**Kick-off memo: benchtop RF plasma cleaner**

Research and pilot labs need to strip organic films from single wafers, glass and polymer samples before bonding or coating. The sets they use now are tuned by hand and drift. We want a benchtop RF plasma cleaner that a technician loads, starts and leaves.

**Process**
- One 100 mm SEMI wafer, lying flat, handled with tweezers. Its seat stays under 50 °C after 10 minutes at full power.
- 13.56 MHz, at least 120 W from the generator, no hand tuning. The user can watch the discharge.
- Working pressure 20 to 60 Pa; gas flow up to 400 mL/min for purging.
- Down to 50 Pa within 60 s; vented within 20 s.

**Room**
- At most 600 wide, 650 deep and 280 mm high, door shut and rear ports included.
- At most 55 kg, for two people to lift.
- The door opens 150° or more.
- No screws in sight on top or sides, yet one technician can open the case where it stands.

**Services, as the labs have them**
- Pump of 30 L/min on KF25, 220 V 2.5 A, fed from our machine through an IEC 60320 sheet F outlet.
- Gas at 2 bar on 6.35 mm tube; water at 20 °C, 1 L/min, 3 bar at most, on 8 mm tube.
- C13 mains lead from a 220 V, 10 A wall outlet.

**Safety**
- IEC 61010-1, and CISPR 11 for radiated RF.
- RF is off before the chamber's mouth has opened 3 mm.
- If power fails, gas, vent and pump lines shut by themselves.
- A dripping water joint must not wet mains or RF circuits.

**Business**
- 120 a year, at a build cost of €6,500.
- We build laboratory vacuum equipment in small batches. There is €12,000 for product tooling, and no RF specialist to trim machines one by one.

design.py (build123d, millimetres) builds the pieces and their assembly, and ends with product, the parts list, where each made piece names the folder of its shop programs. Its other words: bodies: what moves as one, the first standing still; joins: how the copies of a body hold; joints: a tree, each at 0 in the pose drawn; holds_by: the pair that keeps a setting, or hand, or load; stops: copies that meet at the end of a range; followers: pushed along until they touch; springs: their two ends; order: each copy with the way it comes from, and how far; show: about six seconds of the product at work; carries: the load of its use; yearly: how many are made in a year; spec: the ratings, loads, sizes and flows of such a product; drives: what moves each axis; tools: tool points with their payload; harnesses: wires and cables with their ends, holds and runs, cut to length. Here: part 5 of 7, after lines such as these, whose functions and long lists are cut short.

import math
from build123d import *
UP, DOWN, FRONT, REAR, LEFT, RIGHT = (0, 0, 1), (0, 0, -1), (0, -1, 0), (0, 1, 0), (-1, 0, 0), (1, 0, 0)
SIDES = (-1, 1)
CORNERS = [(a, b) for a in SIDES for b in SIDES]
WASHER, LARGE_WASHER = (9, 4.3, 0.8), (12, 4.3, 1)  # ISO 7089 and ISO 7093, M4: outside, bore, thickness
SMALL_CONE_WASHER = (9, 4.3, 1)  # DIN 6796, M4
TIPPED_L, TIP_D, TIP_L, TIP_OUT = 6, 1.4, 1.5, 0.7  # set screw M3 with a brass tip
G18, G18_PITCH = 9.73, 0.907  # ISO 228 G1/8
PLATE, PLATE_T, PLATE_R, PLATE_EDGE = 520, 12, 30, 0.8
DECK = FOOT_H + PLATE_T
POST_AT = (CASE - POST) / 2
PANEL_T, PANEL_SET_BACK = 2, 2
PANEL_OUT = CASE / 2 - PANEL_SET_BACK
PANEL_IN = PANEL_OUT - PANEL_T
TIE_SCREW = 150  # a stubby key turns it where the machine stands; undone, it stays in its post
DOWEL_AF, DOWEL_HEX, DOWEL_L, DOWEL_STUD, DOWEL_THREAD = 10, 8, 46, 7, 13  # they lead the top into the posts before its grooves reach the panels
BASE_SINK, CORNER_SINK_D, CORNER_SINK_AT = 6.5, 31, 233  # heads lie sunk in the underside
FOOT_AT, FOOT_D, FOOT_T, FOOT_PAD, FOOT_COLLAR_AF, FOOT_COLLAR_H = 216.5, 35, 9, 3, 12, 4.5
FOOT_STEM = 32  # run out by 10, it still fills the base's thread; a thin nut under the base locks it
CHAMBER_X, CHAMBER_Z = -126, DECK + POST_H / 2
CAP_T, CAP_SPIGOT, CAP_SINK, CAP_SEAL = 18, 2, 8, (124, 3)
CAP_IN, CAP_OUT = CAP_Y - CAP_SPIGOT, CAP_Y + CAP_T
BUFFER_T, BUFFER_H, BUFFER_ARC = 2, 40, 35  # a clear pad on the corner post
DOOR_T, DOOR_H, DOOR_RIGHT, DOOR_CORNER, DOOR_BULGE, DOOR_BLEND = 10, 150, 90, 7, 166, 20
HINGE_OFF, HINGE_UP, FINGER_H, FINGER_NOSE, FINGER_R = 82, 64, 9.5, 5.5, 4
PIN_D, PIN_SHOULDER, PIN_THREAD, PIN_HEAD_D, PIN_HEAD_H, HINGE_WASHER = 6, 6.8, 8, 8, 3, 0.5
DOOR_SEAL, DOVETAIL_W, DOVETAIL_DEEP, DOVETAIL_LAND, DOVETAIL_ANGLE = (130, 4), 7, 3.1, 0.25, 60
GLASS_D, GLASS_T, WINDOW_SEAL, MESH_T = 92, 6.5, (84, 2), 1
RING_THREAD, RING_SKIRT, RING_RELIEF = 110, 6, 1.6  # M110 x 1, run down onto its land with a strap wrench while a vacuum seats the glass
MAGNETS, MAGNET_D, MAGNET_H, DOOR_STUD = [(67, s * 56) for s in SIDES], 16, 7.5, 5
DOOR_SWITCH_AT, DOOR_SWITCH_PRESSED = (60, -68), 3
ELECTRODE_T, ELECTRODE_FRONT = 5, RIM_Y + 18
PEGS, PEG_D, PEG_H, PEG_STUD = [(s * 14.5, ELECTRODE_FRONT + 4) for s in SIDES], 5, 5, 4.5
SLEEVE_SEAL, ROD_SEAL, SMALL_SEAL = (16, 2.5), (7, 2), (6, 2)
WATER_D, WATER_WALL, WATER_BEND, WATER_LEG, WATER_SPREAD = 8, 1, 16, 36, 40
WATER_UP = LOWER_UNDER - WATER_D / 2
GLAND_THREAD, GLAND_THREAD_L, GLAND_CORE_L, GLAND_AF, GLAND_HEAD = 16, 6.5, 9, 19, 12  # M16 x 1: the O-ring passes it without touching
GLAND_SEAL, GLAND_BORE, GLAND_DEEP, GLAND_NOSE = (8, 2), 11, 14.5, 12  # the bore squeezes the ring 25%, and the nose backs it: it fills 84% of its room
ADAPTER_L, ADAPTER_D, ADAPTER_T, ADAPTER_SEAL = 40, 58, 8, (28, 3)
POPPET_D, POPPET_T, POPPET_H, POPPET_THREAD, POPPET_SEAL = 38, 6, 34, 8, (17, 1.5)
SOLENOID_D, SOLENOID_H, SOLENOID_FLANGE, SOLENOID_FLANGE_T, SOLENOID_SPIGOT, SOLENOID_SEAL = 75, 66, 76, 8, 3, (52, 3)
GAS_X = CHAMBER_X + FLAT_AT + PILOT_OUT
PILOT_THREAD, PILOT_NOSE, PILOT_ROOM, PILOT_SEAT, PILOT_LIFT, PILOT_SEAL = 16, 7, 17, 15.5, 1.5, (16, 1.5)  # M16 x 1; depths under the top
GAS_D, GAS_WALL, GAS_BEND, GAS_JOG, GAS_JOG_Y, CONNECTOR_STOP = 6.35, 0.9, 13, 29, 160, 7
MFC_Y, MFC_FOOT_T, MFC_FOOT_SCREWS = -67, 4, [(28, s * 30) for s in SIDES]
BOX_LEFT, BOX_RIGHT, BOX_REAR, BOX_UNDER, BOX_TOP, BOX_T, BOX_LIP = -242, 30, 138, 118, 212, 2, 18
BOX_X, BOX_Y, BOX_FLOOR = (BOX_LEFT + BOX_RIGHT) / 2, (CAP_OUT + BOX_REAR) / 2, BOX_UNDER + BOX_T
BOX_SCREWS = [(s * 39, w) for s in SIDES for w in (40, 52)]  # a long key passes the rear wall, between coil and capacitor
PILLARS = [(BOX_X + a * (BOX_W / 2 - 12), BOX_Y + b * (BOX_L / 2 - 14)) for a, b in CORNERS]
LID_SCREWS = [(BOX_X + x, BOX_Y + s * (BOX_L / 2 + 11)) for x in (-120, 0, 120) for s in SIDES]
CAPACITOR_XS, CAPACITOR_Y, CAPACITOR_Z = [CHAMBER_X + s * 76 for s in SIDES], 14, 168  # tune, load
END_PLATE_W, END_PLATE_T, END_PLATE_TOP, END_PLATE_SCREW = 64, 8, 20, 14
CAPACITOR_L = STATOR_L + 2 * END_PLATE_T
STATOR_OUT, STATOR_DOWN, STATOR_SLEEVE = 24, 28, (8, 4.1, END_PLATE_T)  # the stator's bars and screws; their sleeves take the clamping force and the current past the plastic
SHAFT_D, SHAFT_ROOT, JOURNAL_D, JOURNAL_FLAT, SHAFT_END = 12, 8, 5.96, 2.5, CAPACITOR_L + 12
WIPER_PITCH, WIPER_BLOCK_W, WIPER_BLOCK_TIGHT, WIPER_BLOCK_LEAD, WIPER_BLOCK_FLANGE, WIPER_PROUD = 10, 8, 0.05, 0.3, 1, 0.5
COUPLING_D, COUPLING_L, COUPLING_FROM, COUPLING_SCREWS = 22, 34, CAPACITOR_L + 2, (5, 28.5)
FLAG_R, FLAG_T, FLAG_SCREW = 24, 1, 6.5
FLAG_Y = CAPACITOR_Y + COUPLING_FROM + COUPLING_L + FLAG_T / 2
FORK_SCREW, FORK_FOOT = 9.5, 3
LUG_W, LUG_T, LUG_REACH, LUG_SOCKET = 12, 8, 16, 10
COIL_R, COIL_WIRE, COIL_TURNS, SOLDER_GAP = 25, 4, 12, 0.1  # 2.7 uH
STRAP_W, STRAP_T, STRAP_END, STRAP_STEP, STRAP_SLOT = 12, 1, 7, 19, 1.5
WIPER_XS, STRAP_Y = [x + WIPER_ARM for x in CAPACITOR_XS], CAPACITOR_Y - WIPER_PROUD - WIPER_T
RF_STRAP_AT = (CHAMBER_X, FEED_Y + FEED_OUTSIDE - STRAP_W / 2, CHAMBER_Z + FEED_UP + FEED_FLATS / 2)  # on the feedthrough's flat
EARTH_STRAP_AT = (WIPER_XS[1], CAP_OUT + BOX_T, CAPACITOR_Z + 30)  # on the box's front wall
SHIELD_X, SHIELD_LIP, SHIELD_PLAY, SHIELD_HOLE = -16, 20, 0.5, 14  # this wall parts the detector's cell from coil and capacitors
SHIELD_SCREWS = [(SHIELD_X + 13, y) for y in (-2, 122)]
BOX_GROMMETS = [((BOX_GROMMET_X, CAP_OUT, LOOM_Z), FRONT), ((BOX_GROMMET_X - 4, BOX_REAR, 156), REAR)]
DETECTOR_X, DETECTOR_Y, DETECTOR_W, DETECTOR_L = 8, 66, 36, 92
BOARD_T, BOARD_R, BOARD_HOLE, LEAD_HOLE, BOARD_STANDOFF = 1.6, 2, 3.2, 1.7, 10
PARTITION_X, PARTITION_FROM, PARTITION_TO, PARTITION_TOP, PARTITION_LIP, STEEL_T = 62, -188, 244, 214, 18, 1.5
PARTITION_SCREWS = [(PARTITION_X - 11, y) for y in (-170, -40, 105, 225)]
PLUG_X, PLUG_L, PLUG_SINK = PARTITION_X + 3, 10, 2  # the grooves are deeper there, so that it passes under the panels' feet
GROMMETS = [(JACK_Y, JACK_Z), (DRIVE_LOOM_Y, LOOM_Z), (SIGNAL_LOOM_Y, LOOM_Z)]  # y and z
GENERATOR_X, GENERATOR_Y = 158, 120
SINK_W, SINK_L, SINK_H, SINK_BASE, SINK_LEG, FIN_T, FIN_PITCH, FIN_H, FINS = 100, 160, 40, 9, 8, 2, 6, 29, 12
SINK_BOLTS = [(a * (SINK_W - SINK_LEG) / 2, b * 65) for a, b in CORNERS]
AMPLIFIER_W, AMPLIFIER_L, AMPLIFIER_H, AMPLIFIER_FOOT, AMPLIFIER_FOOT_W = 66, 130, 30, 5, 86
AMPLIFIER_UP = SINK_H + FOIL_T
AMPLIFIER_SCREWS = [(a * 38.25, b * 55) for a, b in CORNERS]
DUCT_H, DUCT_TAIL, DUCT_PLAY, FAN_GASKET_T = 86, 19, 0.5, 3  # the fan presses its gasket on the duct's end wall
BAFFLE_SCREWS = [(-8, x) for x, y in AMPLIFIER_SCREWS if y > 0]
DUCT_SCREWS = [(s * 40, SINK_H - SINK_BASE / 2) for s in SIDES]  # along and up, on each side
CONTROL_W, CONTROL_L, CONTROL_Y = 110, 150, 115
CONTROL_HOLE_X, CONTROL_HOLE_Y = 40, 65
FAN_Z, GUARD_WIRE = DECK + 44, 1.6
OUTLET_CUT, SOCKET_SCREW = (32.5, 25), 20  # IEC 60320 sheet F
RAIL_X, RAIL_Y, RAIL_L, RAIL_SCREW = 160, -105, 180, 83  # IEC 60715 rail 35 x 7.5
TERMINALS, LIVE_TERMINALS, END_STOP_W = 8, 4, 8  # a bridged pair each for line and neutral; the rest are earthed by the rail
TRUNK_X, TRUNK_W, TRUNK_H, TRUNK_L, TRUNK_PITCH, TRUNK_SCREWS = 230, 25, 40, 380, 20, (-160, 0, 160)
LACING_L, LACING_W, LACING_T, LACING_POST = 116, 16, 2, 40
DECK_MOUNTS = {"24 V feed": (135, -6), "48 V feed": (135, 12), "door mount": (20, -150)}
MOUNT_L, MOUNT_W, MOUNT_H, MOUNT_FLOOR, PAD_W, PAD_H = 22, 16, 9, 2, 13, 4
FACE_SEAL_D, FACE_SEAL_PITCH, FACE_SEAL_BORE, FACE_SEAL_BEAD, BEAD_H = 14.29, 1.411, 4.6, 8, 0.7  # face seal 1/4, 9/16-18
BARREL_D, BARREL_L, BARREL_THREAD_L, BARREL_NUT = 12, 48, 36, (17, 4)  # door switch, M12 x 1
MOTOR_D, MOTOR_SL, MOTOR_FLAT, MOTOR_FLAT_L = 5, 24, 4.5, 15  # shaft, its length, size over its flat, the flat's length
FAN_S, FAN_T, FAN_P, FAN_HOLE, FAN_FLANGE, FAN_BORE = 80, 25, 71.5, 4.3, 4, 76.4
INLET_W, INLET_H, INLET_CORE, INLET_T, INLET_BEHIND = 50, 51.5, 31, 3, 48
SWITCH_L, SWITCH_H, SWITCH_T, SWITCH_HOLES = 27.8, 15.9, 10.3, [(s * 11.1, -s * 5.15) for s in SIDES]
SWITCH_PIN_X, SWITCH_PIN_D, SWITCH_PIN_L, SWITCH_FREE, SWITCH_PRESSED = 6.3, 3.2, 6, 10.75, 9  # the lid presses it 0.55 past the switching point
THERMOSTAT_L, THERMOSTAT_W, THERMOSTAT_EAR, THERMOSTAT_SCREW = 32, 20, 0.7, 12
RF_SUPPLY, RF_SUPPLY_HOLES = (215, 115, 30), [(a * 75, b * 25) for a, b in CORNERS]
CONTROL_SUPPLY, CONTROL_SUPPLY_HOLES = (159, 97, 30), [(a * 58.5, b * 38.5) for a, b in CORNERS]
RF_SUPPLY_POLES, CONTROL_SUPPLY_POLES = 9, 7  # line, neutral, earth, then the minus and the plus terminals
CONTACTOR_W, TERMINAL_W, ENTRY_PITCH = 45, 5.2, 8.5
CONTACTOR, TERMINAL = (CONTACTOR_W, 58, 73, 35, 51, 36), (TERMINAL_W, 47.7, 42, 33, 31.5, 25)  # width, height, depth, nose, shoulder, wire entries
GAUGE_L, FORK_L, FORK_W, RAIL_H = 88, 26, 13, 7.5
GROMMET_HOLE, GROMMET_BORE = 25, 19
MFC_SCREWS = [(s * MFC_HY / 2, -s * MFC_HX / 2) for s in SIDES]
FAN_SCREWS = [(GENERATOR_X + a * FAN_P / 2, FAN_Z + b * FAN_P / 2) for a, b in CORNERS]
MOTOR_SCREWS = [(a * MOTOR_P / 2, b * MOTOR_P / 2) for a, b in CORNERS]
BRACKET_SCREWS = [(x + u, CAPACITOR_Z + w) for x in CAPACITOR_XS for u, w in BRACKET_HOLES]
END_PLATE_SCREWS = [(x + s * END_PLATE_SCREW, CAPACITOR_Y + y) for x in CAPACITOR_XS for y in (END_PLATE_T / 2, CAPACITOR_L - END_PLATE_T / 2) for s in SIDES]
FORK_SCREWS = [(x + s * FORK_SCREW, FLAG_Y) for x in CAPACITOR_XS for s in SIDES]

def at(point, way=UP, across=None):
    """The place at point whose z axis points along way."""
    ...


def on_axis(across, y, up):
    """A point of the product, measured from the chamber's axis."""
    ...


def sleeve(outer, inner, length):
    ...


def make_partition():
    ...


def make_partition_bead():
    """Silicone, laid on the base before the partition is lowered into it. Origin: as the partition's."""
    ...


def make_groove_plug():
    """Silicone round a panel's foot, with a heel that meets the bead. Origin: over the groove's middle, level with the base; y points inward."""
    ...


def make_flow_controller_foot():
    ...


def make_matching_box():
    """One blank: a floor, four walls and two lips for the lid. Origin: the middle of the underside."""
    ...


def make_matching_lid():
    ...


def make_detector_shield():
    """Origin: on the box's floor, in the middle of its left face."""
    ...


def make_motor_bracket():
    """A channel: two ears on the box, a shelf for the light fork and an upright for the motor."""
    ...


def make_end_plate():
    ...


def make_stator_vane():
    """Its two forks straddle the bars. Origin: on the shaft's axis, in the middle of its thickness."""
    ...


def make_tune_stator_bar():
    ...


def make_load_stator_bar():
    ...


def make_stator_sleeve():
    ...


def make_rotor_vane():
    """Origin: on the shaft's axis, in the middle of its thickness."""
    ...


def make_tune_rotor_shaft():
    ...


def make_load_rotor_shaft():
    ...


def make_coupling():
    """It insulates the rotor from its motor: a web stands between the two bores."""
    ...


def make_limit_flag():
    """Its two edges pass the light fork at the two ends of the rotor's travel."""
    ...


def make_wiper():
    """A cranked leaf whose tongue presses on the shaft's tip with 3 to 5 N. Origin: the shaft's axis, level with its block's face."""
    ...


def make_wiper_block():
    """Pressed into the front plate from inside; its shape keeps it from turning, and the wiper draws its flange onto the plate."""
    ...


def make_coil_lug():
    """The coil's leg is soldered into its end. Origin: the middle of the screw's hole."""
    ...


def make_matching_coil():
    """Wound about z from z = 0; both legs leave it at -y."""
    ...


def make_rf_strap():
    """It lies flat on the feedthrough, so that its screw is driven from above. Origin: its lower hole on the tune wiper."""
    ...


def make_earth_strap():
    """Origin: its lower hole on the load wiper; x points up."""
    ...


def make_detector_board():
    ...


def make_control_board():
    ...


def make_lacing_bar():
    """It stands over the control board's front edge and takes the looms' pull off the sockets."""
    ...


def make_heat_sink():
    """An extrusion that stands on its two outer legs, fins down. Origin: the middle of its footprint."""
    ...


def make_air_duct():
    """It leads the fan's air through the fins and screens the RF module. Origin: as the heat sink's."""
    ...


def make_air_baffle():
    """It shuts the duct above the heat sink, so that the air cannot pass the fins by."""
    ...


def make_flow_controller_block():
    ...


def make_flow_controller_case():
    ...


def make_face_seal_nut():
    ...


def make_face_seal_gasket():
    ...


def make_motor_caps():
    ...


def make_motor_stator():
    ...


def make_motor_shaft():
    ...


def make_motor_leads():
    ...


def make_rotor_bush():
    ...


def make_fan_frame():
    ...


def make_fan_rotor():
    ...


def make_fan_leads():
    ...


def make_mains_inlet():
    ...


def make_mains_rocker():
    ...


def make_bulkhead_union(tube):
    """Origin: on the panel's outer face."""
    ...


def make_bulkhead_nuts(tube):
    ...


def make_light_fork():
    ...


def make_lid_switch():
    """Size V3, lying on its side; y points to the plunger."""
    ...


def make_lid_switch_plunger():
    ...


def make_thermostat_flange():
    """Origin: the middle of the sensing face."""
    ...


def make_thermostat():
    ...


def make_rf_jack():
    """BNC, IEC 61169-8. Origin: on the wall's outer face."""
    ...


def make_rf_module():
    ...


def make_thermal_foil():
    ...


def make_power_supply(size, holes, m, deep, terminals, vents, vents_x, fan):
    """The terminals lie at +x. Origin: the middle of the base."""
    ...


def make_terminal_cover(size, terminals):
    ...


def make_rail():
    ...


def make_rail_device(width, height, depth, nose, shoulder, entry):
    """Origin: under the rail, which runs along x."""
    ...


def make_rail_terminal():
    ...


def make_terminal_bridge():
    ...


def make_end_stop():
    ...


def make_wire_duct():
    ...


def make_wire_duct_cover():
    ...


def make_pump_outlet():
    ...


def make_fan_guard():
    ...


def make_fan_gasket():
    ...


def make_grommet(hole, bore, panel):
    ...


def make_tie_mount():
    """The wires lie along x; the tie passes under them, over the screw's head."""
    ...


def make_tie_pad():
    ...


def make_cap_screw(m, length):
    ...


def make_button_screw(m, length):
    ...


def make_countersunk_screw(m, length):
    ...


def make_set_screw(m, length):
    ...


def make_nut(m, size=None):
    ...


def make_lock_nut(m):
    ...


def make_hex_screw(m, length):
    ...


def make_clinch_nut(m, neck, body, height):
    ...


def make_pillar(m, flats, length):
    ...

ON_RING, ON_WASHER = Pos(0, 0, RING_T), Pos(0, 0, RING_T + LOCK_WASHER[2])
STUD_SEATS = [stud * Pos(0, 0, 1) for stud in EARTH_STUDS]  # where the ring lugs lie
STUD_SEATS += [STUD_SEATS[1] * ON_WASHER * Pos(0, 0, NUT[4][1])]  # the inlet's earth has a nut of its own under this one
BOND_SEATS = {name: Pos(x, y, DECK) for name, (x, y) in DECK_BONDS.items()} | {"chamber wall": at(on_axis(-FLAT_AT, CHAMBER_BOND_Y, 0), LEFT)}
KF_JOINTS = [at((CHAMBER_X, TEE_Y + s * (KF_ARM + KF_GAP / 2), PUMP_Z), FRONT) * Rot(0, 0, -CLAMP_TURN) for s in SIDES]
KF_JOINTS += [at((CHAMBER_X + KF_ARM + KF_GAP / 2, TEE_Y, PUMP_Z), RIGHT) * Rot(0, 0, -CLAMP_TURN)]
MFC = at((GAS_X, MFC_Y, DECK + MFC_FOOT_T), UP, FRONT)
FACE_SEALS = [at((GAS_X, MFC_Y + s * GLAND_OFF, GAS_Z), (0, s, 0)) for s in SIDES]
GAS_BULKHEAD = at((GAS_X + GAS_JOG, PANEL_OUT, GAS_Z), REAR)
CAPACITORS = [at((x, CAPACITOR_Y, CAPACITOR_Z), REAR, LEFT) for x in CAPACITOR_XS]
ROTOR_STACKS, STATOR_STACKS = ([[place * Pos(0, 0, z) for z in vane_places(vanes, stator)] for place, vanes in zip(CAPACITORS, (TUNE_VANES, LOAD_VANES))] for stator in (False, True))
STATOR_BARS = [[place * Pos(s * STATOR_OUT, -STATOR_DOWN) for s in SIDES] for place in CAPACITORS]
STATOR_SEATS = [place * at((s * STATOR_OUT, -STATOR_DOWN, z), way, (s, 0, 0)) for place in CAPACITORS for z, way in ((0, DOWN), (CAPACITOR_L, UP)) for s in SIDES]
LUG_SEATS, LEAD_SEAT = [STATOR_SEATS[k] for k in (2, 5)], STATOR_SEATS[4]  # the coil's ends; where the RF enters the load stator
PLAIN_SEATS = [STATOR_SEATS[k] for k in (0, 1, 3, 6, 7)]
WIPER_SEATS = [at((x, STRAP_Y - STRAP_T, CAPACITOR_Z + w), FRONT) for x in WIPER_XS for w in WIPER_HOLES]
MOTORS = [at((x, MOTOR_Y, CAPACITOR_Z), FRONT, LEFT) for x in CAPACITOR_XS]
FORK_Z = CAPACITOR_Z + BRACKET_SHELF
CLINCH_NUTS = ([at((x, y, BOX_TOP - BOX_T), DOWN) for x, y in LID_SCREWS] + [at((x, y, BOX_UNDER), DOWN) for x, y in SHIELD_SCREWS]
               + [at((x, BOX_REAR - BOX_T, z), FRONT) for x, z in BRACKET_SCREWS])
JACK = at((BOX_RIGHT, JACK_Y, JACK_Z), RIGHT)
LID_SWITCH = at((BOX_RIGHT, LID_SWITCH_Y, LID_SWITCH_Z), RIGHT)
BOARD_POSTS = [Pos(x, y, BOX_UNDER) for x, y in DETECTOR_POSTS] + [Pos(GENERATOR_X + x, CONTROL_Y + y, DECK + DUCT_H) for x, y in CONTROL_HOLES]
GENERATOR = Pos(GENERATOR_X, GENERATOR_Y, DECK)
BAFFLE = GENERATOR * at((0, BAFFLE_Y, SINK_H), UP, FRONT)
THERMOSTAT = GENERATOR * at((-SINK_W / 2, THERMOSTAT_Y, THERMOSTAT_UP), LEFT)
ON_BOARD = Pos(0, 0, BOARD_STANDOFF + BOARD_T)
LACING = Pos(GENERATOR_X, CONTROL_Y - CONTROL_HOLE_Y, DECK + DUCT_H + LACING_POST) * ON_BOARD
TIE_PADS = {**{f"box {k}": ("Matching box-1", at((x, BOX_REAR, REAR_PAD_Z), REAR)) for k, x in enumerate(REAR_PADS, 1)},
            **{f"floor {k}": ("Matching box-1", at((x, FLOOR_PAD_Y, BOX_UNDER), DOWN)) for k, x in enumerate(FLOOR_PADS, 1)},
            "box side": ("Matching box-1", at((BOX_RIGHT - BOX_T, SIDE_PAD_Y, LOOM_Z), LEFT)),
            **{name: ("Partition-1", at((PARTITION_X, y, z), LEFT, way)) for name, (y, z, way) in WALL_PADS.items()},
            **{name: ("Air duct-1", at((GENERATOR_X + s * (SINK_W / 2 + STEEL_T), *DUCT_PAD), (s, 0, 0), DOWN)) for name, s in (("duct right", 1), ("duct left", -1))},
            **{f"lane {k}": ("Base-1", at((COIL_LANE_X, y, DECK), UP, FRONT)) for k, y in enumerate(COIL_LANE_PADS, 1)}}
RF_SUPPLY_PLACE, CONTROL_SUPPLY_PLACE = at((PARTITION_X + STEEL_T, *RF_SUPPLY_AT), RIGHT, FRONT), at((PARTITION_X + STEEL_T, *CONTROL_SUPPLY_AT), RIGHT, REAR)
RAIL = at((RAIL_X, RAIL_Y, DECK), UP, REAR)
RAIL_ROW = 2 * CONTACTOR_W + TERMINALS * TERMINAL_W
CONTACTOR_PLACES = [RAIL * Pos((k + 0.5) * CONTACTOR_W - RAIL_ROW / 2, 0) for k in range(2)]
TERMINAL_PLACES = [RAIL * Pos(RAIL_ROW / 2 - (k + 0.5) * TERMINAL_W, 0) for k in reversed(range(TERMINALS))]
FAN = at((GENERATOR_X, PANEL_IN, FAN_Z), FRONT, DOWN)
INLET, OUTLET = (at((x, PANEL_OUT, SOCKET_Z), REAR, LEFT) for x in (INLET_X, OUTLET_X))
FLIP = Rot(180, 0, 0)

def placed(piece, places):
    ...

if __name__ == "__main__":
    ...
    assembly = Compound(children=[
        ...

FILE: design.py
        *placed(make_face_seal_nut(), FACE_SEALS),  # Face seal nut
        *placed(make_face_seal_gasket(), [place * FLIP for place in FACE_SEALS]),  # Face seal gasket
        MFC * make_flow_controller_block(),  # Flow controller block-1
        MFC * make_flow_controller_case(),  # Flow controller case-1
        Pos(GAS_X, MFC_Y, DECK) * make_flow_controller_foot(),  # Flow controller foot-1
        *placed(make_countersunk_screw(4, 8), [at((GAS_X + x, MFC_Y + y, DECK), DOWN) for x, y in MFC_SCREWS]),  # Flow controller screw
        *placed(make_cap_screw(4, 12), [Pos(GAS_X + x, MFC_Y + y, DECK + MFC_FOOT_T) for x, y in MFC_FOOT_SCREWS]),  # Controller foot screw
        GAS_BULKHEAD * make_bulkhead_union(GAS_D),  # Gas port-1
        GAS_BULKHEAD * make_bulkhead_nuts(GAS_D),  # Gas port nuts-1

        Pos(BOX_X, BOX_Y, BOX_UNDER) * make_matching_box(),  # Matching box-1
        Pos(BOX_X, BOX_Y, BOX_TOP) * make_matching_lid(),  # Matching lid-1
        *placed(make_pillar(4, 8, BOX_UNDER - DECK), [Pos(x, y, DECK) for x, y in PILLARS]),  # Pillar
        *placed(make_button_screw(4, 10), [Pos(x, y, BOX_FLOOR) for x, y in PILLARS]),  # Pillar screw
        *placed(make_button_screw(4, 10), [at(on_axis(u, CAP_OUT + BOX_T, w), REAR) for u, w in BOX_SCREWS]),  # Box screw
        *placed(make_clinch_nut(3, 4.2, 6.3, 1.5), CLINCH_NUTS),  # Clinch nut
        *placed(make_button_screw(3, 6), [Pos(x, y, BOX_TOP + BOX_T) for x, y in LID_SCREWS]),  # Lid screw
        Pos(SHIELD_X, BOX_Y, BOX_FLOOR) * make_detector_shield(),  # Detector shield-1
        *placed(make_button_screw(3, 6), [Pos(x, y, BOX_FLOOR + BOX_T) for x, y in SHIELD_SCREWS]),  # Shield screw
        *placed(make_end_plate(), [place * Pos(0, 0, z) for place in CAPACITORS for z in (0, CAPACITOR_L - END_PLATE_T)]),  # End plate
        *placed(make_button_screw(4, 12), [at((x, y, BOX_UNDER), DOWN) for x, y in END_PLATE_SCREWS]),  # End plate screw
        *placed(make_rotor_bush(), [place * end for place in CAPACITORS for end in (Pos(0, 0, END_PLATE_T), at((0, 0, CAPACITOR_L - END_PLATE_T), DOWN))]),  # Rotor bush
        *placed(make_tune_stator_bar(), STATOR_BARS[0]),  # Tune stator bar
        *placed(make_load_stator_bar(), STATOR_BARS[1]),  # Load stator bar
        *placed(make_stator_vane(), sum(STATOR_STACKS, [])),  # Stator vane
        *placed(make_stator_sleeve(), [seat * FLIP for seat in STATOR_SEATS]),  # Stator sleeve
        *placed(sleeve(*LARGE_WASHER), [*PLAIN_SEATS, LEAD_SEAT]),  # Stator washer
        *placed(make_hex_screw(4, 20), [seat * Pos(0, 0, LARGE_WASHER[2]) for seat in (*PLAIN_SEATS, LEAD_SEAT * ON_RING)]),  # Stator screw
        CAPACITORS[0] * make_tune_rotor_shaft(),  # Tune rotor shaft-1
        CAPACITORS[1] * make_load_rotor_shaft(),  # Load rotor shaft-1
        *placed(make_rotor_vane(), sum(ROTOR_STACKS, [])),  # Rotor vane
        *placed(make_coupling(), [place * Pos(0, 0, COUPLING_FROM) for place in CAPACITORS]),  # Coupling
        *placed(make_set_screw(4, 8), [place * at((0, flat + 8, COUPLING_FROM + z), REAR) for place in CAPACITORS for flat, z in zip((JOURNAL_FLAT, MOTOR_FLAT - MOTOR_D / 2), COUPLING_SCREWS)]),  # Coupling screw
        *placed(make_limit_flag(), [place * Pos(0, 0, COUPLING_FROM + COUPLING_L) for place in CAPACITORS]),  # Limit flag
        *placed(make_button_screw(3, 8), [place * Pos(s * FLAG_SCREW, 0, COUPLING_FROM + COUPLING_L + FLAG_T) for place in CAPACITORS for s in SIDES]),  # Flag screw
        *placed(make_motor_bracket(), [Pos(x, BOX_REAR, CAPACITOR_Z) for x in CAPACITOR_XS]),  # Motor bracket
        *placed(make_button_screw(3, 6), [at((x, BOX_REAR + BOX_T, z), REAR) for x, z in BRACKET_SCREWS]),  # Bracket screw
        *placed(make_light_fork(), [Pos(x, FLAG_Y, FORK_Z) for x in CAPACITOR_XS]),  # Light fork
        *placed(make_button_screw(3, 8), [at((x, y, FORK_Z - BOX_T), DOWN) for x, y in FORK_SCREWS]),  # Fork screw
        *placed(make_nut(3), [Pos(x, y, FORK_Z + FORK_FOOT) for x, y in FORK_SCREWS]),  # Fork nut
        *placed(make_motor_caps(), MOTORS),  # Motor caps
        *placed(make_motor_stator(), MOTORS),  # Motor stator
        *placed(make_motor_leads(), MOTORS),  # Motor leads
        *placed(make_motor_shaft(), [place * Rot(0, 0, 180) for place in MOTORS]),  # Motor shaft
        *placed(make_button_screw(3, 6), [place * Pos(u, w, BOX_T) for place in MOTORS for u, w in MOTOR_SCREWS]),  # Motor screw
        *placed(make_wiper_block(), CAPACITORS),  # Wiper block
        *placed(make_wiper(), [place * Pos(0, 0, -WIPER_PROUD) for place in CAPACITORS]),  # Wiper
        *placed(sleeve(*SMALL_CONE_WASHER), WIPER_SEATS),  # Wiper washer
        *placed(make_button_screw(4, 10), [seat * Pos(0, 0, SMALL_CONE_WASHER[2]) for seat in WIPER_SEATS]),  # Wiper screw
        Pos(WIPER_XS[0], STRAP_Y, CAPACITOR_Z) * make_rf_strap(),  # RF strap-1
        Pos(RF_STRAP_AT) * Pos(0, 0, STRAP_T) * sleeve(*WASHER),  # RF strap washer-1
        Pos(RF_STRAP_AT) * Pos(0, 0, STRAP_T + WASHER[2]) * make_button_screw(4, 10),  # RF strap screw-1
        at((WIPER_XS[1], STRAP_Y, CAPACITOR_Z), LEFT, UP) * make_earth_strap(),  # Earth strap-1
        at(EARTH_STRAP_AT, REAR) * Pos(0, 0, STRAP_T) * make_button_screw(4, 6),  # Strap screw-1
        at(EARTH_STRAP_AT, FRONT) * Pos(0, 0, BOX_T) * make_clinch_nut(4, 5.4, 7.9, 2),  # Strap nut-1
        *placed(make_coil_lug(), [seat * Pos(0, 0, LUG_T / 2) for seat in LUG_SEATS]),  # Coil lug
        *placed(make_hex_screw(4, 25), [seat * Pos(0, 0, LUG_T) for seat in LUG_SEATS]),  # Lug screw
        at((CHAMBER_X, CAPACITOR_Y - LUG_T / 2, CAPACITOR_Z - STATOR_DOWN + COIL_R), REAR, LEFT) * make_matching_coil(),  # Matching coil-1
        LID_SWITCH * make_lid_switch(),  # Lid switch-1
        LID_SWITCH * Pos(0, SWITCH_PRESSED - SWITCH_FREE) * make_lid_switch_plunger(),  # Lid switch plunger-1
        *placed(make_button_screw(3, 16), [LID_SWITCH * Pos(x, y, SWITCH_T) for x, y in SWITCH_HOLES]),  # Lid switch screw
        *placed(make_nut(3), [LID_SWITCH * at((x, y, -BOX_T), DOWN) for x, y in SWITCH_HOLES]),  # Lid switch nut
        JACK * make_rf_jack(),  # RF jack-1
        JACK * at((0, 0, -BOX_T), DOWN) * make_nut(9.5, (12.7, 2.4)),  # RF jack nut-1
        Pos(DETECTOR_X, DETECTOR_Y, BOX_UNDER + BOARD_STANDOFF) * make_detector_board(),  # Detector board-1
        *placed(sleeve(4.2, 3, BOARD_STANDOFF), BOARD_POSTS),  # Board standoff
        *placed(make_button_screw(3, 6), [place * ON_BOARD for place in BOARD_POSTS[:-2]]),  # Board screw
        *placed(make_tie_pad(), [place for _, place in TIE_PADS.values()]),  # Tie pad

        Pos(PARTITION_X, 0, DECK) * make_partition(),  # Partition-1
        Pos(PARTITION_X, 0, DECK) * make_partition_bead(),  # Partition bead-1
        *placed(make_groove_plug(), [at((PLUG_X, s * (PANEL_OUT - PANEL_T / 2), DECK), UP, (-s, 0, 0)) for s in SIDES]),  # Groove plug
        *placed(make_button_screw(4, 10), [Pos(x, y, DECK + STEEL_T) for x, y in PARTITION_SCREWS]),  # Partition screw
        *placed(make_grommet(GROMMET_HOLE, GROMMET_BORE, STEEL_T), [at((PARTITION_X, y, z), LEFT) for y, z in GROMMETS]),  # Grommet
        *placed(make_grommet(GROMMET_HOLE, GROMMET_BORE, BOX_T), [at(*grommet) for grommet in BOX_GROMMETS]),  # Box grommet
        RF_SUPPLY_PLACE * make_power_supply(RF_SUPPLY, RF_SUPPLY_HOLES, 4, 4, RF_SUPPLY_POLES, (14, 12), 26.5, 60),  # RF supply-1
        RF_SUPPLY_PLACE * make_terminal_cover(RF_SUPPLY, RF_SUPPLY_POLES),  # RF supply cover-1
        *placed(make_button_screw(4, 5), [RF_SUPPLY_PLACE * at((x, y, -STEEL_T), DOWN) for x, y in RF_SUPPLY_HOLES]),  # RF supply screw
        CONTROL_SUPPLY_PLACE * make_power_supply(CONTROL_SUPPLY, CONTROL_SUPPLY_HOLES, 3, 3, CONTROL_SUPPLY_POLES, (16, 10), -8.5, 0),  # Control supply-1
        CONTROL_SUPPLY_PLACE * make_terminal_cover(CONTROL_SUPPLY, CONTROL_SUPPLY_POLES),  # Control supply cover-1
        *placed(make_button_screw(3, 4), [CONTROL_SUPPLY_PLACE * at((x, y, -STEEL_T), DOWN) for x, y in CONTROL_SUPPLY_HOLES]),  # Control supply screw
        GENERATOR * make_heat_sink(),  # Heat sink-1
        *placed(make_cap_screw(4, 16), [GENERATOR * at((x, y, BASE_SINK - PLATE_T), DOWN) for x, y in SINK_BOLTS]),  # Heat sink screw
        GENERATOR * Pos(0, 0, SINK_H) * make_thermal_foil(),  # Thermal foil-1
        GENERATOR * Pos(0, 0, AMPLIFIER_UP) * make_rf_module(),  # RF module-1
        *placed(make_cap_screw(4, 12), [GENERATOR * Pos(x, y, AMPLIFIER_UP + AMPLIFIER_FOOT) for x, y in AMPLIFIER_SCREWS]),  # RF module screw
        BAFFLE * make_air_baffle(),  # Air baffle-1
        *placed(make_button_screw(4, 8), [BAFFLE * Pos(x, y, STEEL_T) for x, y in BAFFLE_SCREWS]),  # Air baffle screw
        GENERATOR * make_air_duct(),  # Air duct-1
        *placed(make_button_screw(4, 8), [GENERATOR * at((s * (SINK_W / 2 + STEEL_T), y, z), (s, 0, 0)) for s in SIDES for y, z in DUCT_SCREWS]),  # Air duct screw
        THERMOSTAT * make_thermostat_flange(),  # Thermostat flange-1
        THERMOSTAT * make_thermostat(),  # Thermostat-1
        *placed(make_button_screw(3, 6), [THERMOSTAT * Pos(s * THERMOSTAT_SCREW, 0, THERMOSTAT_EAR) for s in SIDES]),  # Thermostat screw
        Pos(GENERATOR_X, CONTROL_Y, DECK + DUCT_H + BOARD_STANDOFF) * make_control_board(),  # Control board-1
        *placed(make_pillar(3, 5.5, LACING_POST), [place * ON_BOARD for place in BOARD_POSTS[-2:]]),  # Lacing post
        LACING * make_lacing_bar(),  # Lacing bar-1
        *placed(make_button_screw(3, 8), [LACING * Pos(s * CONTROL_HOLE_X, 0, LACING_T) for s in SIDES]),  # Lacing screw
        FAN * make_fan_frame(),  # Fan frame-1
        FAN * make_fan_rotor(),  # Fan rotor-1
        FAN * make_fan_leads(),  # Fan leads-1
        FAN * Pos(0, 0, FAN_T) * make_fan_gasket(),  # Fan gasket-1
        at((GENERATOR_X, PANEL_OUT, FAN_Z), REAR) * make_fan_guard(),  # Fan guard-1
        *placed(make_button_screw(4, 14), [at((x, PANEL_OUT + GUARD_WIRE, z), REAR) for x, z in FAN_SCREWS]),  # Fan screw
        *placed(make_lock_nut(4), [at((x, PANEL_IN - FAN_FLANGE, z), FRONT) for x, z in FAN_SCREWS]),  # Fan nut
        INLET * make_mains_inlet(),  # Mains inlet-1
        INLET * make_mains_rocker(),  # Mains rocker-1
        OUTLET * make_pump_outlet(),  # Pump outlet-1
        *placed(make_countersunk_screw(3, 10), [place * Pos(s * SOCKET_SCREW, 0, INLET_T) for place in (INLET, OUTLET) for s in SIDES]),  # Socket screw
        *placed(make_nut(3), [place * at((s * SOCKET_SCREW, 0, -PANEL_T), DOWN) for place in (INLET, OUTLET) for s in SIDES]),  # Socket nut
        RAIL * make_rail(),  # Rail-1
        *placed(make_button_screw(4, 10), [RAIL * Pos(s * RAIL_SCREW, 0, 1) for s in SIDES]),  # Rail screw
        *placed(make_rail_device(*CONTACTOR), CONTACTOR_PLACES),  # Contactor
        *placed(make_rail_terminal(), TERMINAL_PLACES[:LIVE_TERMINALS]),  # Rail terminal
        *placed(make_rail_terminal(), TERMINAL_PLACES[LIVE_TERMINALS:]),  # Earth terminal
        *placed(make_terminal_bridge(), [place * Pos(TERMINAL_W / 2, 0, TERMINAL[2] + RAIL_H) for place in TERMINAL_PLACES[:LIVE_TERMINALS:2]]),  # Terminal bridge
        *placed(make_end_stop(), [RAIL * Pos(s * (RAIL_ROW + END_STOP_W) / 2, 0) for s in SIDES]),  # Rail end clip
        Pos(TRUNK_X, 0, DECK) * make_wire_duct(),  # Wire duct-1
        Pos(TRUNK_X, 0, DECK + TRUNK_H) * make_wire_duct_cover(),  # Wire duct cover-1
        *placed(make_button_screw(4, 10), [Pos(TRUNK_X, y, DECK + 2) for y in TRUNK_SCREWS]),  # Wire duct screw
        *placed(make_tie_mount(), [Pos(x, y, DECK) for x, y in DECK_MOUNTS.values()]),  # Tie mount
        *placed(make_button_screw(4, 10), [Pos(x, y, DECK + MOUNT_FLOOR) for x, y in DECK_MOUNTS.values()]),  # Tie mount screw
    ])


def names(piece, first, last=None):
    """The copies first to last of a piece; with one number."""
    return [f"{piece}-{k}" for k in (range(first, last + 1) if last else range(1, first + 1))]


def thread(male, d, pitch, start, way, length):
    return {"male": male, "d": d, "pitch": pitch, "from": list(start), "to": [p + w * length for p, w in zip(start, way)]}


def unit(name, material, finish, grams, *threads, **more):
    return {"bought": name, "material": material, "finish": finish, "grams": grams, **({"threads": list(threads)} if threads else {}), **more}


def put(copies, way=None, travel=None):
    step = {"put": [copies] if isinstance(copies, str) else copies}
    return {**step, "from": list(way), "travel": travel} if way else step


def group(name, *steps):
    return {"group": name, "steps": list(steps)}


def stud_steps(k):
    way = tuple(Plane(STUD_SEATS[k - 1]).z_dir)
    return [put(f"Earth washer-{k}", way, 15), put(f"Earth nut-{k}", way, 15)]


def bond_steps(*seats):
    way = tuple(Plane(BOND_SEATS[seats[0]]).z_dir)
    return [put([f"Bonding {part}-{list(BOND_SEATS).index(seat) + 1}" for seat in seats], way, 15) for part in ("washer", "screw")]


def clamp_steps(k):
    joint = Plane(KF_JOINTS[k - 1])
    return [put(f"KF clamp half-{2 * k - 1}", tuple(joint.y_dir), 60), put(f"KF clamp half-{2 * k}", tuple(-joint.y_dir), 60), put(f"KF clamp bolt-{k}", tuple(joint.x_dir), 40)]


def stack(piece, stacks, k):
    """The vanes of capacitor k: 1 is tune, 2 is load."""
    before = sum(map(len, stacks[:k - 1]))
    return names(piece, before + 1, before + len(stacks[k - 1]))


def rotor_parts(k):
    return ("Tune rotor shaft-1", "Load rotor shaft-1")[k - 1], stack("Rotor vane", ROTOR_STACKS, k)


def stator_parts(k):
    return names(("Tune stator bar", "Load stator bar")[k - 1], 2), stack("Stator vane", STATOR_STACKS, k)


def vane_joins(k):
    """Tin-silver solder, melted in an oven while a comb holds each vane square and in the middle of its groove; the flux is washed off."""
    (shaft, turning), (bars, standing) = rotor_parts(k), stator_parts(k)
    return [[vane, shaft, "solder"] for vane in turning] + [[vane, bar, "solder"] for vane in standing for bar in bars]


def rotor_copies(k):
    """All that turns with capacitor k."""
    shaft, vanes = rotor_parts(k)
    return ([shaft, *vanes] + [f"{piece}-{k}" for piece in ("Coupling", "Limit flag", "Motor shaft")]
            + [copy for piece in ("Coupling screw", "Flag screw") for copy in names(piece, 2 * k - 1, 2 * k)])


def capacitor_steps(k, strap, *screws):
    """screws: the first and the last of those that go in from the front, and from the rear."""
    plates = [(f"front plate {k}", 2 * k - 1, REAR, [f"Wiper block-{k}"]), (f"rear plate {k}", 2 * k, FRONT, [])]
    (shaft, turning), (bars, standing) = rotor_parts(k), stator_parts(k)
    return [
        group(f"rotor {k}", put(shaft), put(turning, LEFT, 15)),
        group(f"stator {k}", put(bars[0]), put(standing, UP, 15), put(bars[1], DOWN, 15)),
        *[group(name, put(f"End plate-{n}"), put([f"Rotor bush-{n}", *names("Stator sleeve", 2 * n - 1, 2 * n), *block], inside, 15)) for name, n, inside, block in plates],
        group(f"capacitor {k}", put(f"@stator {k}"), put(f"@rotor {k}", UP, 60), put(f"@front plate {k}", FRONT, 30), put(f"@rear plate {k}", REAR, 30),
              *[put(names(f"Stator {part}", *numbers), way, 30) for numbers, way in zip(screws, (FRONT, REAR)) for part in ("washer", "screw")],
              put(f"Wiper-{k}", FRONT, 20), put(strap, FRONT, 20), *[put(names(f"Wiper {part}", 2 * k - 1, 2 * k), FRONT, 50) for part in ("washer", "screw")]),
    ]


def drive_steps(k):
    pair = (2 * k - 1, 2 * k)
    return [
        group(f"coupling {k}", put(f"Coupling-{k}"), put(f"Limit flag-{k}", REAR, 10), put(names("Flag screw", *pair), REAR, 15)),
        group(f"drive {k}", put(f"Motor bracket-{k}"), put([f"Motor {part}-{k}" for part in ("caps", "stator", "leads", "shaft")], REAR, 30),
              put(names("Motor screw", 4 * k - 3, 4 * k), FRONT, 40), put(f"@coupling {k}", FRONT, 30), put(f"Coupling screw-{2 * k}", UP, 40),
              put(f"Light fork-{k}", RIGHT, 55), *[put(f"Fork nut-{n}", way, 40) for n, way in zip(pair, (LEFT, RIGHT))], put(names("Fork screw", *pair), DOWN, 20)),
    ]


AL, STAINLESS, WHITE = "aluminium 6061-T6", "stainless steel 304", "#e6edf0 paint"
MADE = {  # material, finish, and the threads by which made pieces screw together
    "Base": (AL, "#dfe5e8 paint", *[thread(False, 8, 1.25, (a * FOOT_AT, b * FOOT_AT, 0), UP, PLATE_T) for a, b in CORNERS]),
    "Top": (AL, "#8a7c6e paint", *[thread(False, 8, 1.25, (a * POST_AT, b * POST_AT, 0), UP, DOWEL_STUD + 1.5) for a, b in CORNERS]),
    "Top dowel": ("stainless steel 303", "stainless", thread(True, 8, 1.25, (0, 0, 1.5), UP, DOWEL_STUD - 1.5)),
    "Post": ("aluminium 6063-T6", "#ee1605 paint"),
    "Foot": ("stainless steel 303", "stainless", thread(True, 8, 1.25, (0, 0, FOOT_T + FOOT_COLLAR_H + FOOT_STEM), DOWN, FOOT_STEM - 3)),
    "Front panel": ("steel DC01", WHITE),
    "Rear panel": ("steel DC01", WHITE),
    "Side panel": ("steel DC01", WHITE),
    "Bezel": (AL, "#66758a paint"),
    "Screen frame": ("aluminium 5052-H32", "black anodised"),
    "Chamber": (AL, "#454c48 anodised"),
    "Saddle": (AL, "aluminium"),

    "Rear cap": (AL, "black anodised", *[thread(False, GLAND_THREAD, 1, (s * WATER_LEG, CAP_T, WATER_UP), FRONT, GLAND_THREAD_L + 1) for s in SIDES]),
    "Upper electrode": (AL, "aluminium"),
    "Electrode rib": (AL, "black anodised"),
    "Electrode carrier": (AL, "black anodised"),
    "Carrier ceramic": ("ceramic Al2O3", "white ceramic"),
    "Standoff bush": ("ceramic Al2O3", "white ceramic"),
    "Feedthrough insulator": ("PEEK", "#c8b48c plastic"),
    "Feedthrough rod": ("copper", "nickel"),
    "Lower electrode": (AL, "aluminium", *[thread(False, 3, 0.5, (u, y - ELECTRODE_FRONT, 0), DOWN, ELECTRODE_T) for u, y in PEGS]),
    "Peg": (AL, "aluminium", thread(True, 3, 0.5, (0, 0, -1), DOWN, PEG_STUD - 1)),
    "Cooling block": (AL, "black anodised"),
    "Cooling tube": ("stainless steel 316L", "stainless"),
    "Gland nut": ("stainless steel 303", "stainless", thread(True, GLAND_THREAD, 1, (0, 0, -2), DOWN, GLAND_THREAD_L - 2)),
    "Water feed pipe": ("stainless steel 316L", "stainless"),
    "Water return pipe": ("stainless steel 316L", "stainless"),
    "Hinge yoke": (AL, "aluminium", *[thread(False, 4, 0.7, (0, 0, s * HINGE_UP - FINGER_H / 2), UP, FINGER_H) for s in SIDES]),
    "Door switch plate": ("aluminium 5052-H32", "aluminium"),
    "Hinge pin": ("brass C360", "brass", thread(True, 4, 0.7, (0, 0, -1.2), DOWN, PIN_THREAD - 1.2)),
    "Door": (AL, "#4a4950 anodised", thread(False, RING_THREAD, 1, (0, 0, DOOR_T), DOWN, GLASS_T - RING_RELIEF), thread(False, 4, 0.7, (*DOOR_SWITCH_AT, 0), UP, DOOR_STUD + 1.2)),
    "Door pin": ("stainless steel 303", "stainless", thread(True, 4, 0.7, (0, 0, 1.2), UP, DOOR_STUD - 1.2)),
    "Window": ("borosilicate glass 3.3", "clear"),
    "Window cushion": ("foam", "dark grey rubber"),  # firm closed-cell silicone sponge
    "Window ring": (AL, "#4a4950 anodised", thread(True, RING_THREAD, 1, (0, 0, -RING_RELIEF), DOWN, RING_SKIRT - RING_RELIEF)),
    "Handle bar": (STAINLESS, "stainless"),
    "Handle post": (AL, "#4a4950 anodised"),
    "KF adapter": (STAINLESS, "stainless"),
    "Valve block": (AL, "aluminium"),
    "Valve angle": ("aluminium 5052-H32", "aluminium"),
    "Poppet": (STAINLESS, "stainless", thread(True, 5, 0.8, (0, 0, POPPET_H + 1.5), UP, POPPET_THREAD - 1.5)),
    "Seal keeper": (STAINLESS, "stainless"),
    "Pump valve spring": (STAINLESS, "stainless"),
    "Gas manifold": (AL, "aluminium"),
    "Pilot spring": (STAINLESS, "stainless"),
    "Gas elbow pipe": ("stainless steel 316L", "stainless"),
    "Gas feed pipe": ("stainless steel 316L", "stainless"),
    "Flow controller foot": ("aluminium 5052-H32", "aluminium"),
    "Matching box": ("aluminium 5052-H32", "aluminium"),
    "Matching lid": ("aluminium 5052-H32", "aluminium"),
    "Detector shield": ("aluminium 5052-H32", "aluminium"),
    "Motor bracket": ("aluminium 5052-H32", "aluminium"),
    "End plate": ("PEEK", "#c8b48c plastic"),  # it loses 1 W at the tune stator's usual 1.4 kV
    "Tune stator bar": ("brass C360", "brass"),
    "Load stator bar": ("brass C360", "brass"),
    "Stator vane": ("brass C260", "brass"),
    "Stator sleeve": ("brass C360", "brass"),
    "Tune rotor shaft": ("brass C360", "silver"),
    "Load rotor shaft": ("brass C360", "silver"),
    "Rotor vane": ("brass C260", "brass"),
    "Coupling": ("acetal (POM)", "white plastic"),
    "Limit flag": ("aluminium 5052-H32", "aluminium"),
    "Wiper": ("phosphor bronze", "silver"),
    "Wiper block": ("brass C360", "brass"),
    "RF strap": ("copper", "silver"),
    "Earth strap": ("copper", "silver"),
    "Coil lug": ("brass C360", "brass"),
    "Matching coil": ("copper", "silver"),
    "Detector board": ("FR4", "green plastic"),
    "Partition": ("galvanised steel DX51D", "zinc steel"),
    "Heat sink": ("aluminium 6063-T6", "aluminium"),
    "Air duct": ("galvanised steel DX51D", "zinc steel"),
    "Air baffle": ("galvanised steel DX51D", "zinc steel"),
    "Control board": ("FR4", "green plastic"),
    "Lacing bar": ("aluminium 5052-H32", "aluminium"),
}
NOT_STAINLESS = {**dict.fromkeys(("Stator screw", "Lug screw"), ("brass", "brass")),  # they carry RF
                 "Upper electrode screw": (AL, "aluminium"), "Rib screw": ("titanium grade 2", "black anodised")}  # no steel is sputtered off the live parts
STANDARD = {  # stainless, unless listed above
    "ISO4762 M4x12": ["RF module screw", "Controller foot screw"],
    "ISO4762 M4x16": ["Post screw", "Adapter screw", "Solenoid screw", "Heat sink screw"],
    "ISO4762 M4x16 vented": ["Cooling block screw"],
    "ISO4762 M4x25": ["Handle screw"],
    "ISO4762 M4x25 vented": ["Standoff screw"],
    "ISO4762 M4x50": ["Manifold screw"],
    "ISO4762 M5x20": ["Cap screw", "Yoke screw"],
    "ISO4762 M5x20 vented": ["Rib screw"],
    "ISO4762 M6x16": ["Saddle screw", "Base bolt", "Angle screw"],
    f"ISO4762 M6x{TIE_SCREW}": ["Tie screw"],
    "ISO4017 M4x20": ["Stator screw"],
    "ISO4017 M4x25": ["Lug screw"],
    "ISO7380 M3x4": ["Control supply screw"],
    "ISO7380 M3x6": ["Lid screw", "Motor screw", "Board screw", "Thermostat screw", "Bracket screw", "Shield screw"],
    "ISO7380 M3x8": ["Flag screw", "Fork screw", "Lacing screw"],
    "ISO7380 M3x16": ["Lid switch screw"],
    "ISO7380 M4x5": ["RF supply screw"],
    "ISO7380 M4x6": ["Strap screw"],
    "ISO7380 M4x8": ["Air duct screw", "Air baffle screw", "Bonding screw"],
    "ISO7380 M4x10": ["Pillar screw", "Box screw", "Wiper screw", "Partition screw", "Rail screw", "Wire duct screw", "Tie mount screw", "Switch plate screw", "RF strap screw"],
    "ISO7380 M4x12": ["End plate screw"],
    "ISO7380 M4x14": ["Fan screw"],
    "ISO7380 M4x16": ["Insulator screw"],
    "ISO10642 M3x8": ["Bezel screw"],
    "ISO10642 M3x8 vented": ["Keeper screw"],
    "ISO10642 M3x10": ["Socket screw"],
    "ISO10642 M4x8": ["Flow controller screw"],
    "ISO10642 M4x12": ["Lower electrode screw"],
    "ISO10642 M4x12 vented": ["Upper electrode screw"],
    "ISO4026 M4x8": ["Coupling screw"],
    "ISO4032 M3": ["Screen nut", "Socket nut", "Lid switch nut", "Fork nut"],
    "ISO4032 M4": ["Earth nut"],
    "ISO10511 M4": ["Fan nut"],
    "ISO4032 M6": ["Feedthrough nut"],
    "ISO4035 M8": ["Foot nut"],
    "ISO7089 M4": ["Standoff washer", "RF strap washer"],
    "CLINCH M3": ["Clinch nut"],
    "CLINCH M4": ["Strap nut"],
    "STUD M3x10": ["Screen stud"],
    f"STANDOFF M3x{BOARD_STANDOFF}": ["Board standoff"],
}
O_RINGS = {"Door seal": DOOR_SEAL, "Window seal": WINDOW_SEAL, "Cap seal": CAP_SEAL, "Insulator seal": SLEEVE_SEAL, "Rod seal": ROD_SEAL, "Gland seal": GLAND_SEAL,
           "Adapter seal": ADAPTER_SEAL, "Poppet seal": POPPET_SEAL, "Solenoid seal": SOLENOID_SEAL, "Manifold seal": SMALL_SEAL, "Pilot seal": PILOT_SEAL}
SOFT_RINGS = ("Door seal", "Poppet seal")  # 850 N of the atmosphere's 1430 seat the door; the spring squeezes the poppet's ring 21 to 23%
TOUCH_NAME = "open-frame touch panel 7 inch, rear mount, 24 V 6 W"
DOOR_SWITCH_NAME = "plunger limit switch M12 x 1, snap action, 3 N, 24 V 1 A, plug M8"
TIPPED_NAME = f"set screw with brass tip M3 x {TIPPED_L}, socket 1.5"
VACUUM_SWITCH_NAME = "diaphragm vacuum switch G1/8 with bonded seal, closes under 200 mbar, 24 V 2 A, tabs 6.3"
CENTRING_NAME = "centering ring KF25, stainless with FKM O-ring"
CLAMP_NAME = "KF25 clamp, two hinged halves, swing bolt and wing nut"
GAUGE_NAME = "vacuum gauge KF25, Pirani"
SOLENOID_NAME = f"pull solenoid actuator {SOLENOID_D} x {SOLENOID_H}, sealed tube, 135 N at 5 mm, 24 V, 80 W to lift, 8 W to hold, thermal cut-off 130 C in its winding"
PILOT_NAME = "solenoid pilot actuator M16 x 1, FKM tip, 8 N at 1.5 mm, 24 V 4 W"
FACE_SEAL_NAME = "face seal gland and nut 1/4, tube 6.35, 28 long"
MFC_NAME = "mass flow controller 1/4 face seal, 0.5 slm, 38 wide"
MOTOR_NAME = "NEMA stepper motor 17, 42 x 34, D shaft 5, 0.26 N m"
JACK_NAME = "BNC bulkhead jack 50 ohm, solder cup"
SWITCH_NAME = "snap-action microswitch V3, plunger, 5 A 250 V, tabs 4.8"
THERMOSTAT_NAME = "bimetal disc thermostat with a fixed flange, 70 C, opens when hot, 10 A"
RF_SUPPLY_NAME = "enclosed power supply 48 V 350 W, 7.3 A, 215 x 115 x 30"
CONTROL_SUPPLY_NAME = "enclosed power supply 24 V 150 W, 6.5 A, 159 x 97 x 30"
FAN_NAME = "axial fan 80 x 80 x 25, 24 V, 64 m3/h"
INLET_NAME = "IEC appliance inlet with switch, fuse and mains filter, C14, 10 A, screwed"
UNITS = {
    "Foot pad": {"bought": f"FOOT 34x{FOOT_PAD}", "finish": "white rubber"},
    "Touch panel": unit(TOUCH_NAME, "pc-abs v0", "black plastic", 520),
    "Touch glass": unit(TOUCH_NAME, "glass", "black glass", 50),
    "Door switch": unit(DOOR_SWITCH_NAME, "brass, nickel plated", "nickel", 24, thread(True, BARREL_D, 1, (0, 0, 0), DOWN, BARREL_THREAD_L)),
    "Door switch plunger": unit(DOOR_SWITCH_NAME, STAINLESS, "stainless", 2.8),
    "Door switch nut": unit(DOOR_SWITCH_NAME, "brass, nickel plated", "nickel", 4.6, thread(False, BARREL_D, 1, (0, 0, 0), UP, BARREL_NUT[1])),
    "Door buffer": unit(f"self-adhesive buffer strip 16 x {BUFFER_H} x {BUFFER_T}", "polyurethane rubber", "clear", 1.5),
    "Hot sign": unit("self-adhesive warning sign, hot surface, ISO 7010 W017, side 25", "PVC", "#f9a800 plastic", 0.07),
    "Partition bead": unit("neutral-cure silicone sealant, 8 mL", "silicone rubber", "white rubber", 8.4, flexible=True),
    "Groove plug": unit("neutral-cure silicone sealant, 0.2 mL", "silicone rubber", "white rubber", 0.2, flexible=True),
    "Window mesh": unit(f"laminated EMI screening mesh, pitch 0.5, wire 0.05, in hard-coated polycarbonate, silver busbar round the rim, disc {GLASS_D} x {MESH_T}", "PC", "clear", 8.3),
    "Ring lock screw": unit(TIPPED_NAME, STAINLESS, "stainless", 0.25, thread(True, 3, 0.5, (0, 0, TIP_OUT), UP, TIPPED_L - TIP_OUT)),
    "Ring lock tip": unit(TIPPED_NAME, "brass", "brass", 0.02),
    "Vacuum switch port": unit(VACUUM_SWITCH_NAME, "stainless steel 316", "stainless", 48, thread(True, G18, G18_PITCH, (0, 0, 0), DOWN, 7)),
    "Vacuum switch": unit(VACUUM_SWITCH_NAME, "pbt", "black plastic", 12),
    "Feedthrough washer": unit("conical spring washer M6, DIN 6796, 6.4 x 14 x 1.5", STAINLESS, "stainless", 1.4),  # drawn pressed flat
    "Wiper washer": unit("conical spring washer M4, DIN 6796, 4.3 x 9 x 1", STAINLESS, "stainless", 0.4),  # drawn pressed flat
    "Angle washer": unit("thick washer M6, DIN 7349, 6.4 x 17 x 3", STAINLESS, "stainless", 4.6),
    "Stator washer": unit("large brass washer M4, ISO 7093, 4.3 x 12 x 1", "brass", "brass", 0.8),
    "Earth stud": unit("weld stud M4 x 12, ISO 13918 PT, steel 4.8, copper plated", "mild steel S235", "copper plated steel", 1, thread(True, 4, 0.7, (0, 0, 1), UP, 11)),
    **dict.fromkeys(("Earth washer", "Bonding washer"), unit("spring lock washer M4, DIN 127 B, 4.1 x 7.6 x 0.9", "spring steel", "zinc steel", 0.2)),
    "Earth tab": unit("angled tab 6.3 x 0.8 with an eye for M4", "brass, tin plated", "tin", 0.8),
    "Wafer": unit("silicon wafer 100 x 0.525", "silicon", "#3c4048 metal", 9.6, prop=True),
    "Water union": unit("compression union, tube 8, PTFE ferrules", "stainless steel 316", "stainless", 48),  # they slide off again, so the tube can leave the cap
    "Flow switch": unit("water flow switch 0.5 L/min, reed contact 24 V 1 A, tube 8", "brass", "brass", 130),
    **{piece: entry for port, tube in (("Water port", WATER_D), ("Gas port", GAS_D)) for piece, entry in (
        (port, unit(f"compression bulkhead union, tube {tube}", "stainless steel 316", "stainless", 6 * tube, thread(True, tube + 5, 1.27, (0, 0, 0), DOWN, 22))),
        (f"{port} nuts", unit(f"compression bulkhead union, tube {tube}", "stainless steel 316", "stainless", 2 * tube, *[thread(False, tube + 5, 1.27, (0, 0, z), DOWN, 4) for z in (-PANEL_T, -18)])))},
    "Hinge washer": unit("PTFE washer 6.3 x 10 x 0.5", "PTFE", "white plastic", 0.05),
    "Door magnet": unit("pot magnet 16 x 7.5, M4 stud", "steel, NdFeB", "nickel", 12, thread(True, 4, 0.7, (0, 0, 0), UP, DOOR_STUD)),
    "KF tee": unit("vacuum pipe fitting tee KF25", STAINLESS, "stainless", 213),
    "Centring ring": unit(CENTRING_NAME, STAINLESS, "stainless", 7.6),
    "Centring seal": unit(CENTRING_NAME, "rubber FKM", "black rubber", 3.8),  # a cord of 5, drawn as squeezed to 3.9
    "KF clamp half": unit(CLAMP_NAME, "aluminium", "aluminium", 28),
    "KF clamp bolt": unit(CLAMP_NAME, "zinc steel", "zinc steel", 14),
    "Gauge port": unit(GAUGE_NAME, STAINLESS, "stainless", 44),
    "Gauge head": unit(GAUGE_NAME, "aluminium and plastics", "grey paint", 70),
    "Pump solenoid": unit(SOLENOID_NAME, "steel and copper", "black paint", 1840),
    "Pump solenoid plunger": unit(SOLENOID_NAME, "stainless steel 430", "stainless", 226, thread(False, 5, 0.8, (0, 0, 0), UP, POPPET_THREAD + 2)),
    "Pilot solenoid": unit(PILOT_NAME, "stainless steel and copper", "black plastic", 85, thread(True, PILOT_THREAD, 1, (0, 0, 0), DOWN, PILOT_NOSE)),
    "Pilot plunger": unit(PILOT_NAME, "stainless steel 430", "stainless", 13),
    "Pilot tip": unit(PILOT_NAME, "rubber FKM", "black rubber", 0.1),
    "Vent filter": unit("sintered vent filter G1/8", "stainless steel 316", "stainless", 14, thread(True, G18, G18_PITCH, (0, 0, 0), DOWN, 7)),
    "Gas connector": unit("compression connector G1/8 with bonded seal, tube 6.35", "stainless steel 316", "stainless", 26, thread(True, G18, G18_PITCH, (0, 0, 0), DOWN, 7)),
    "Face seal gland": unit(FACE_SEAL_NAME, "stainless steel 316", "stainless", 8),
    "Face seal nut": unit(FACE_SEAL_NAME, "stainless steel 316", "silver", 25, thread(False, FACE_SEAL_D, FACE_SEAL_PITCH, (0, 0, -1), DOWN, 11.4)),
    "Face seal gasket": unit("metal seal gasket 1/4 face seal", "stainless steel 316", "silver", 0.48),
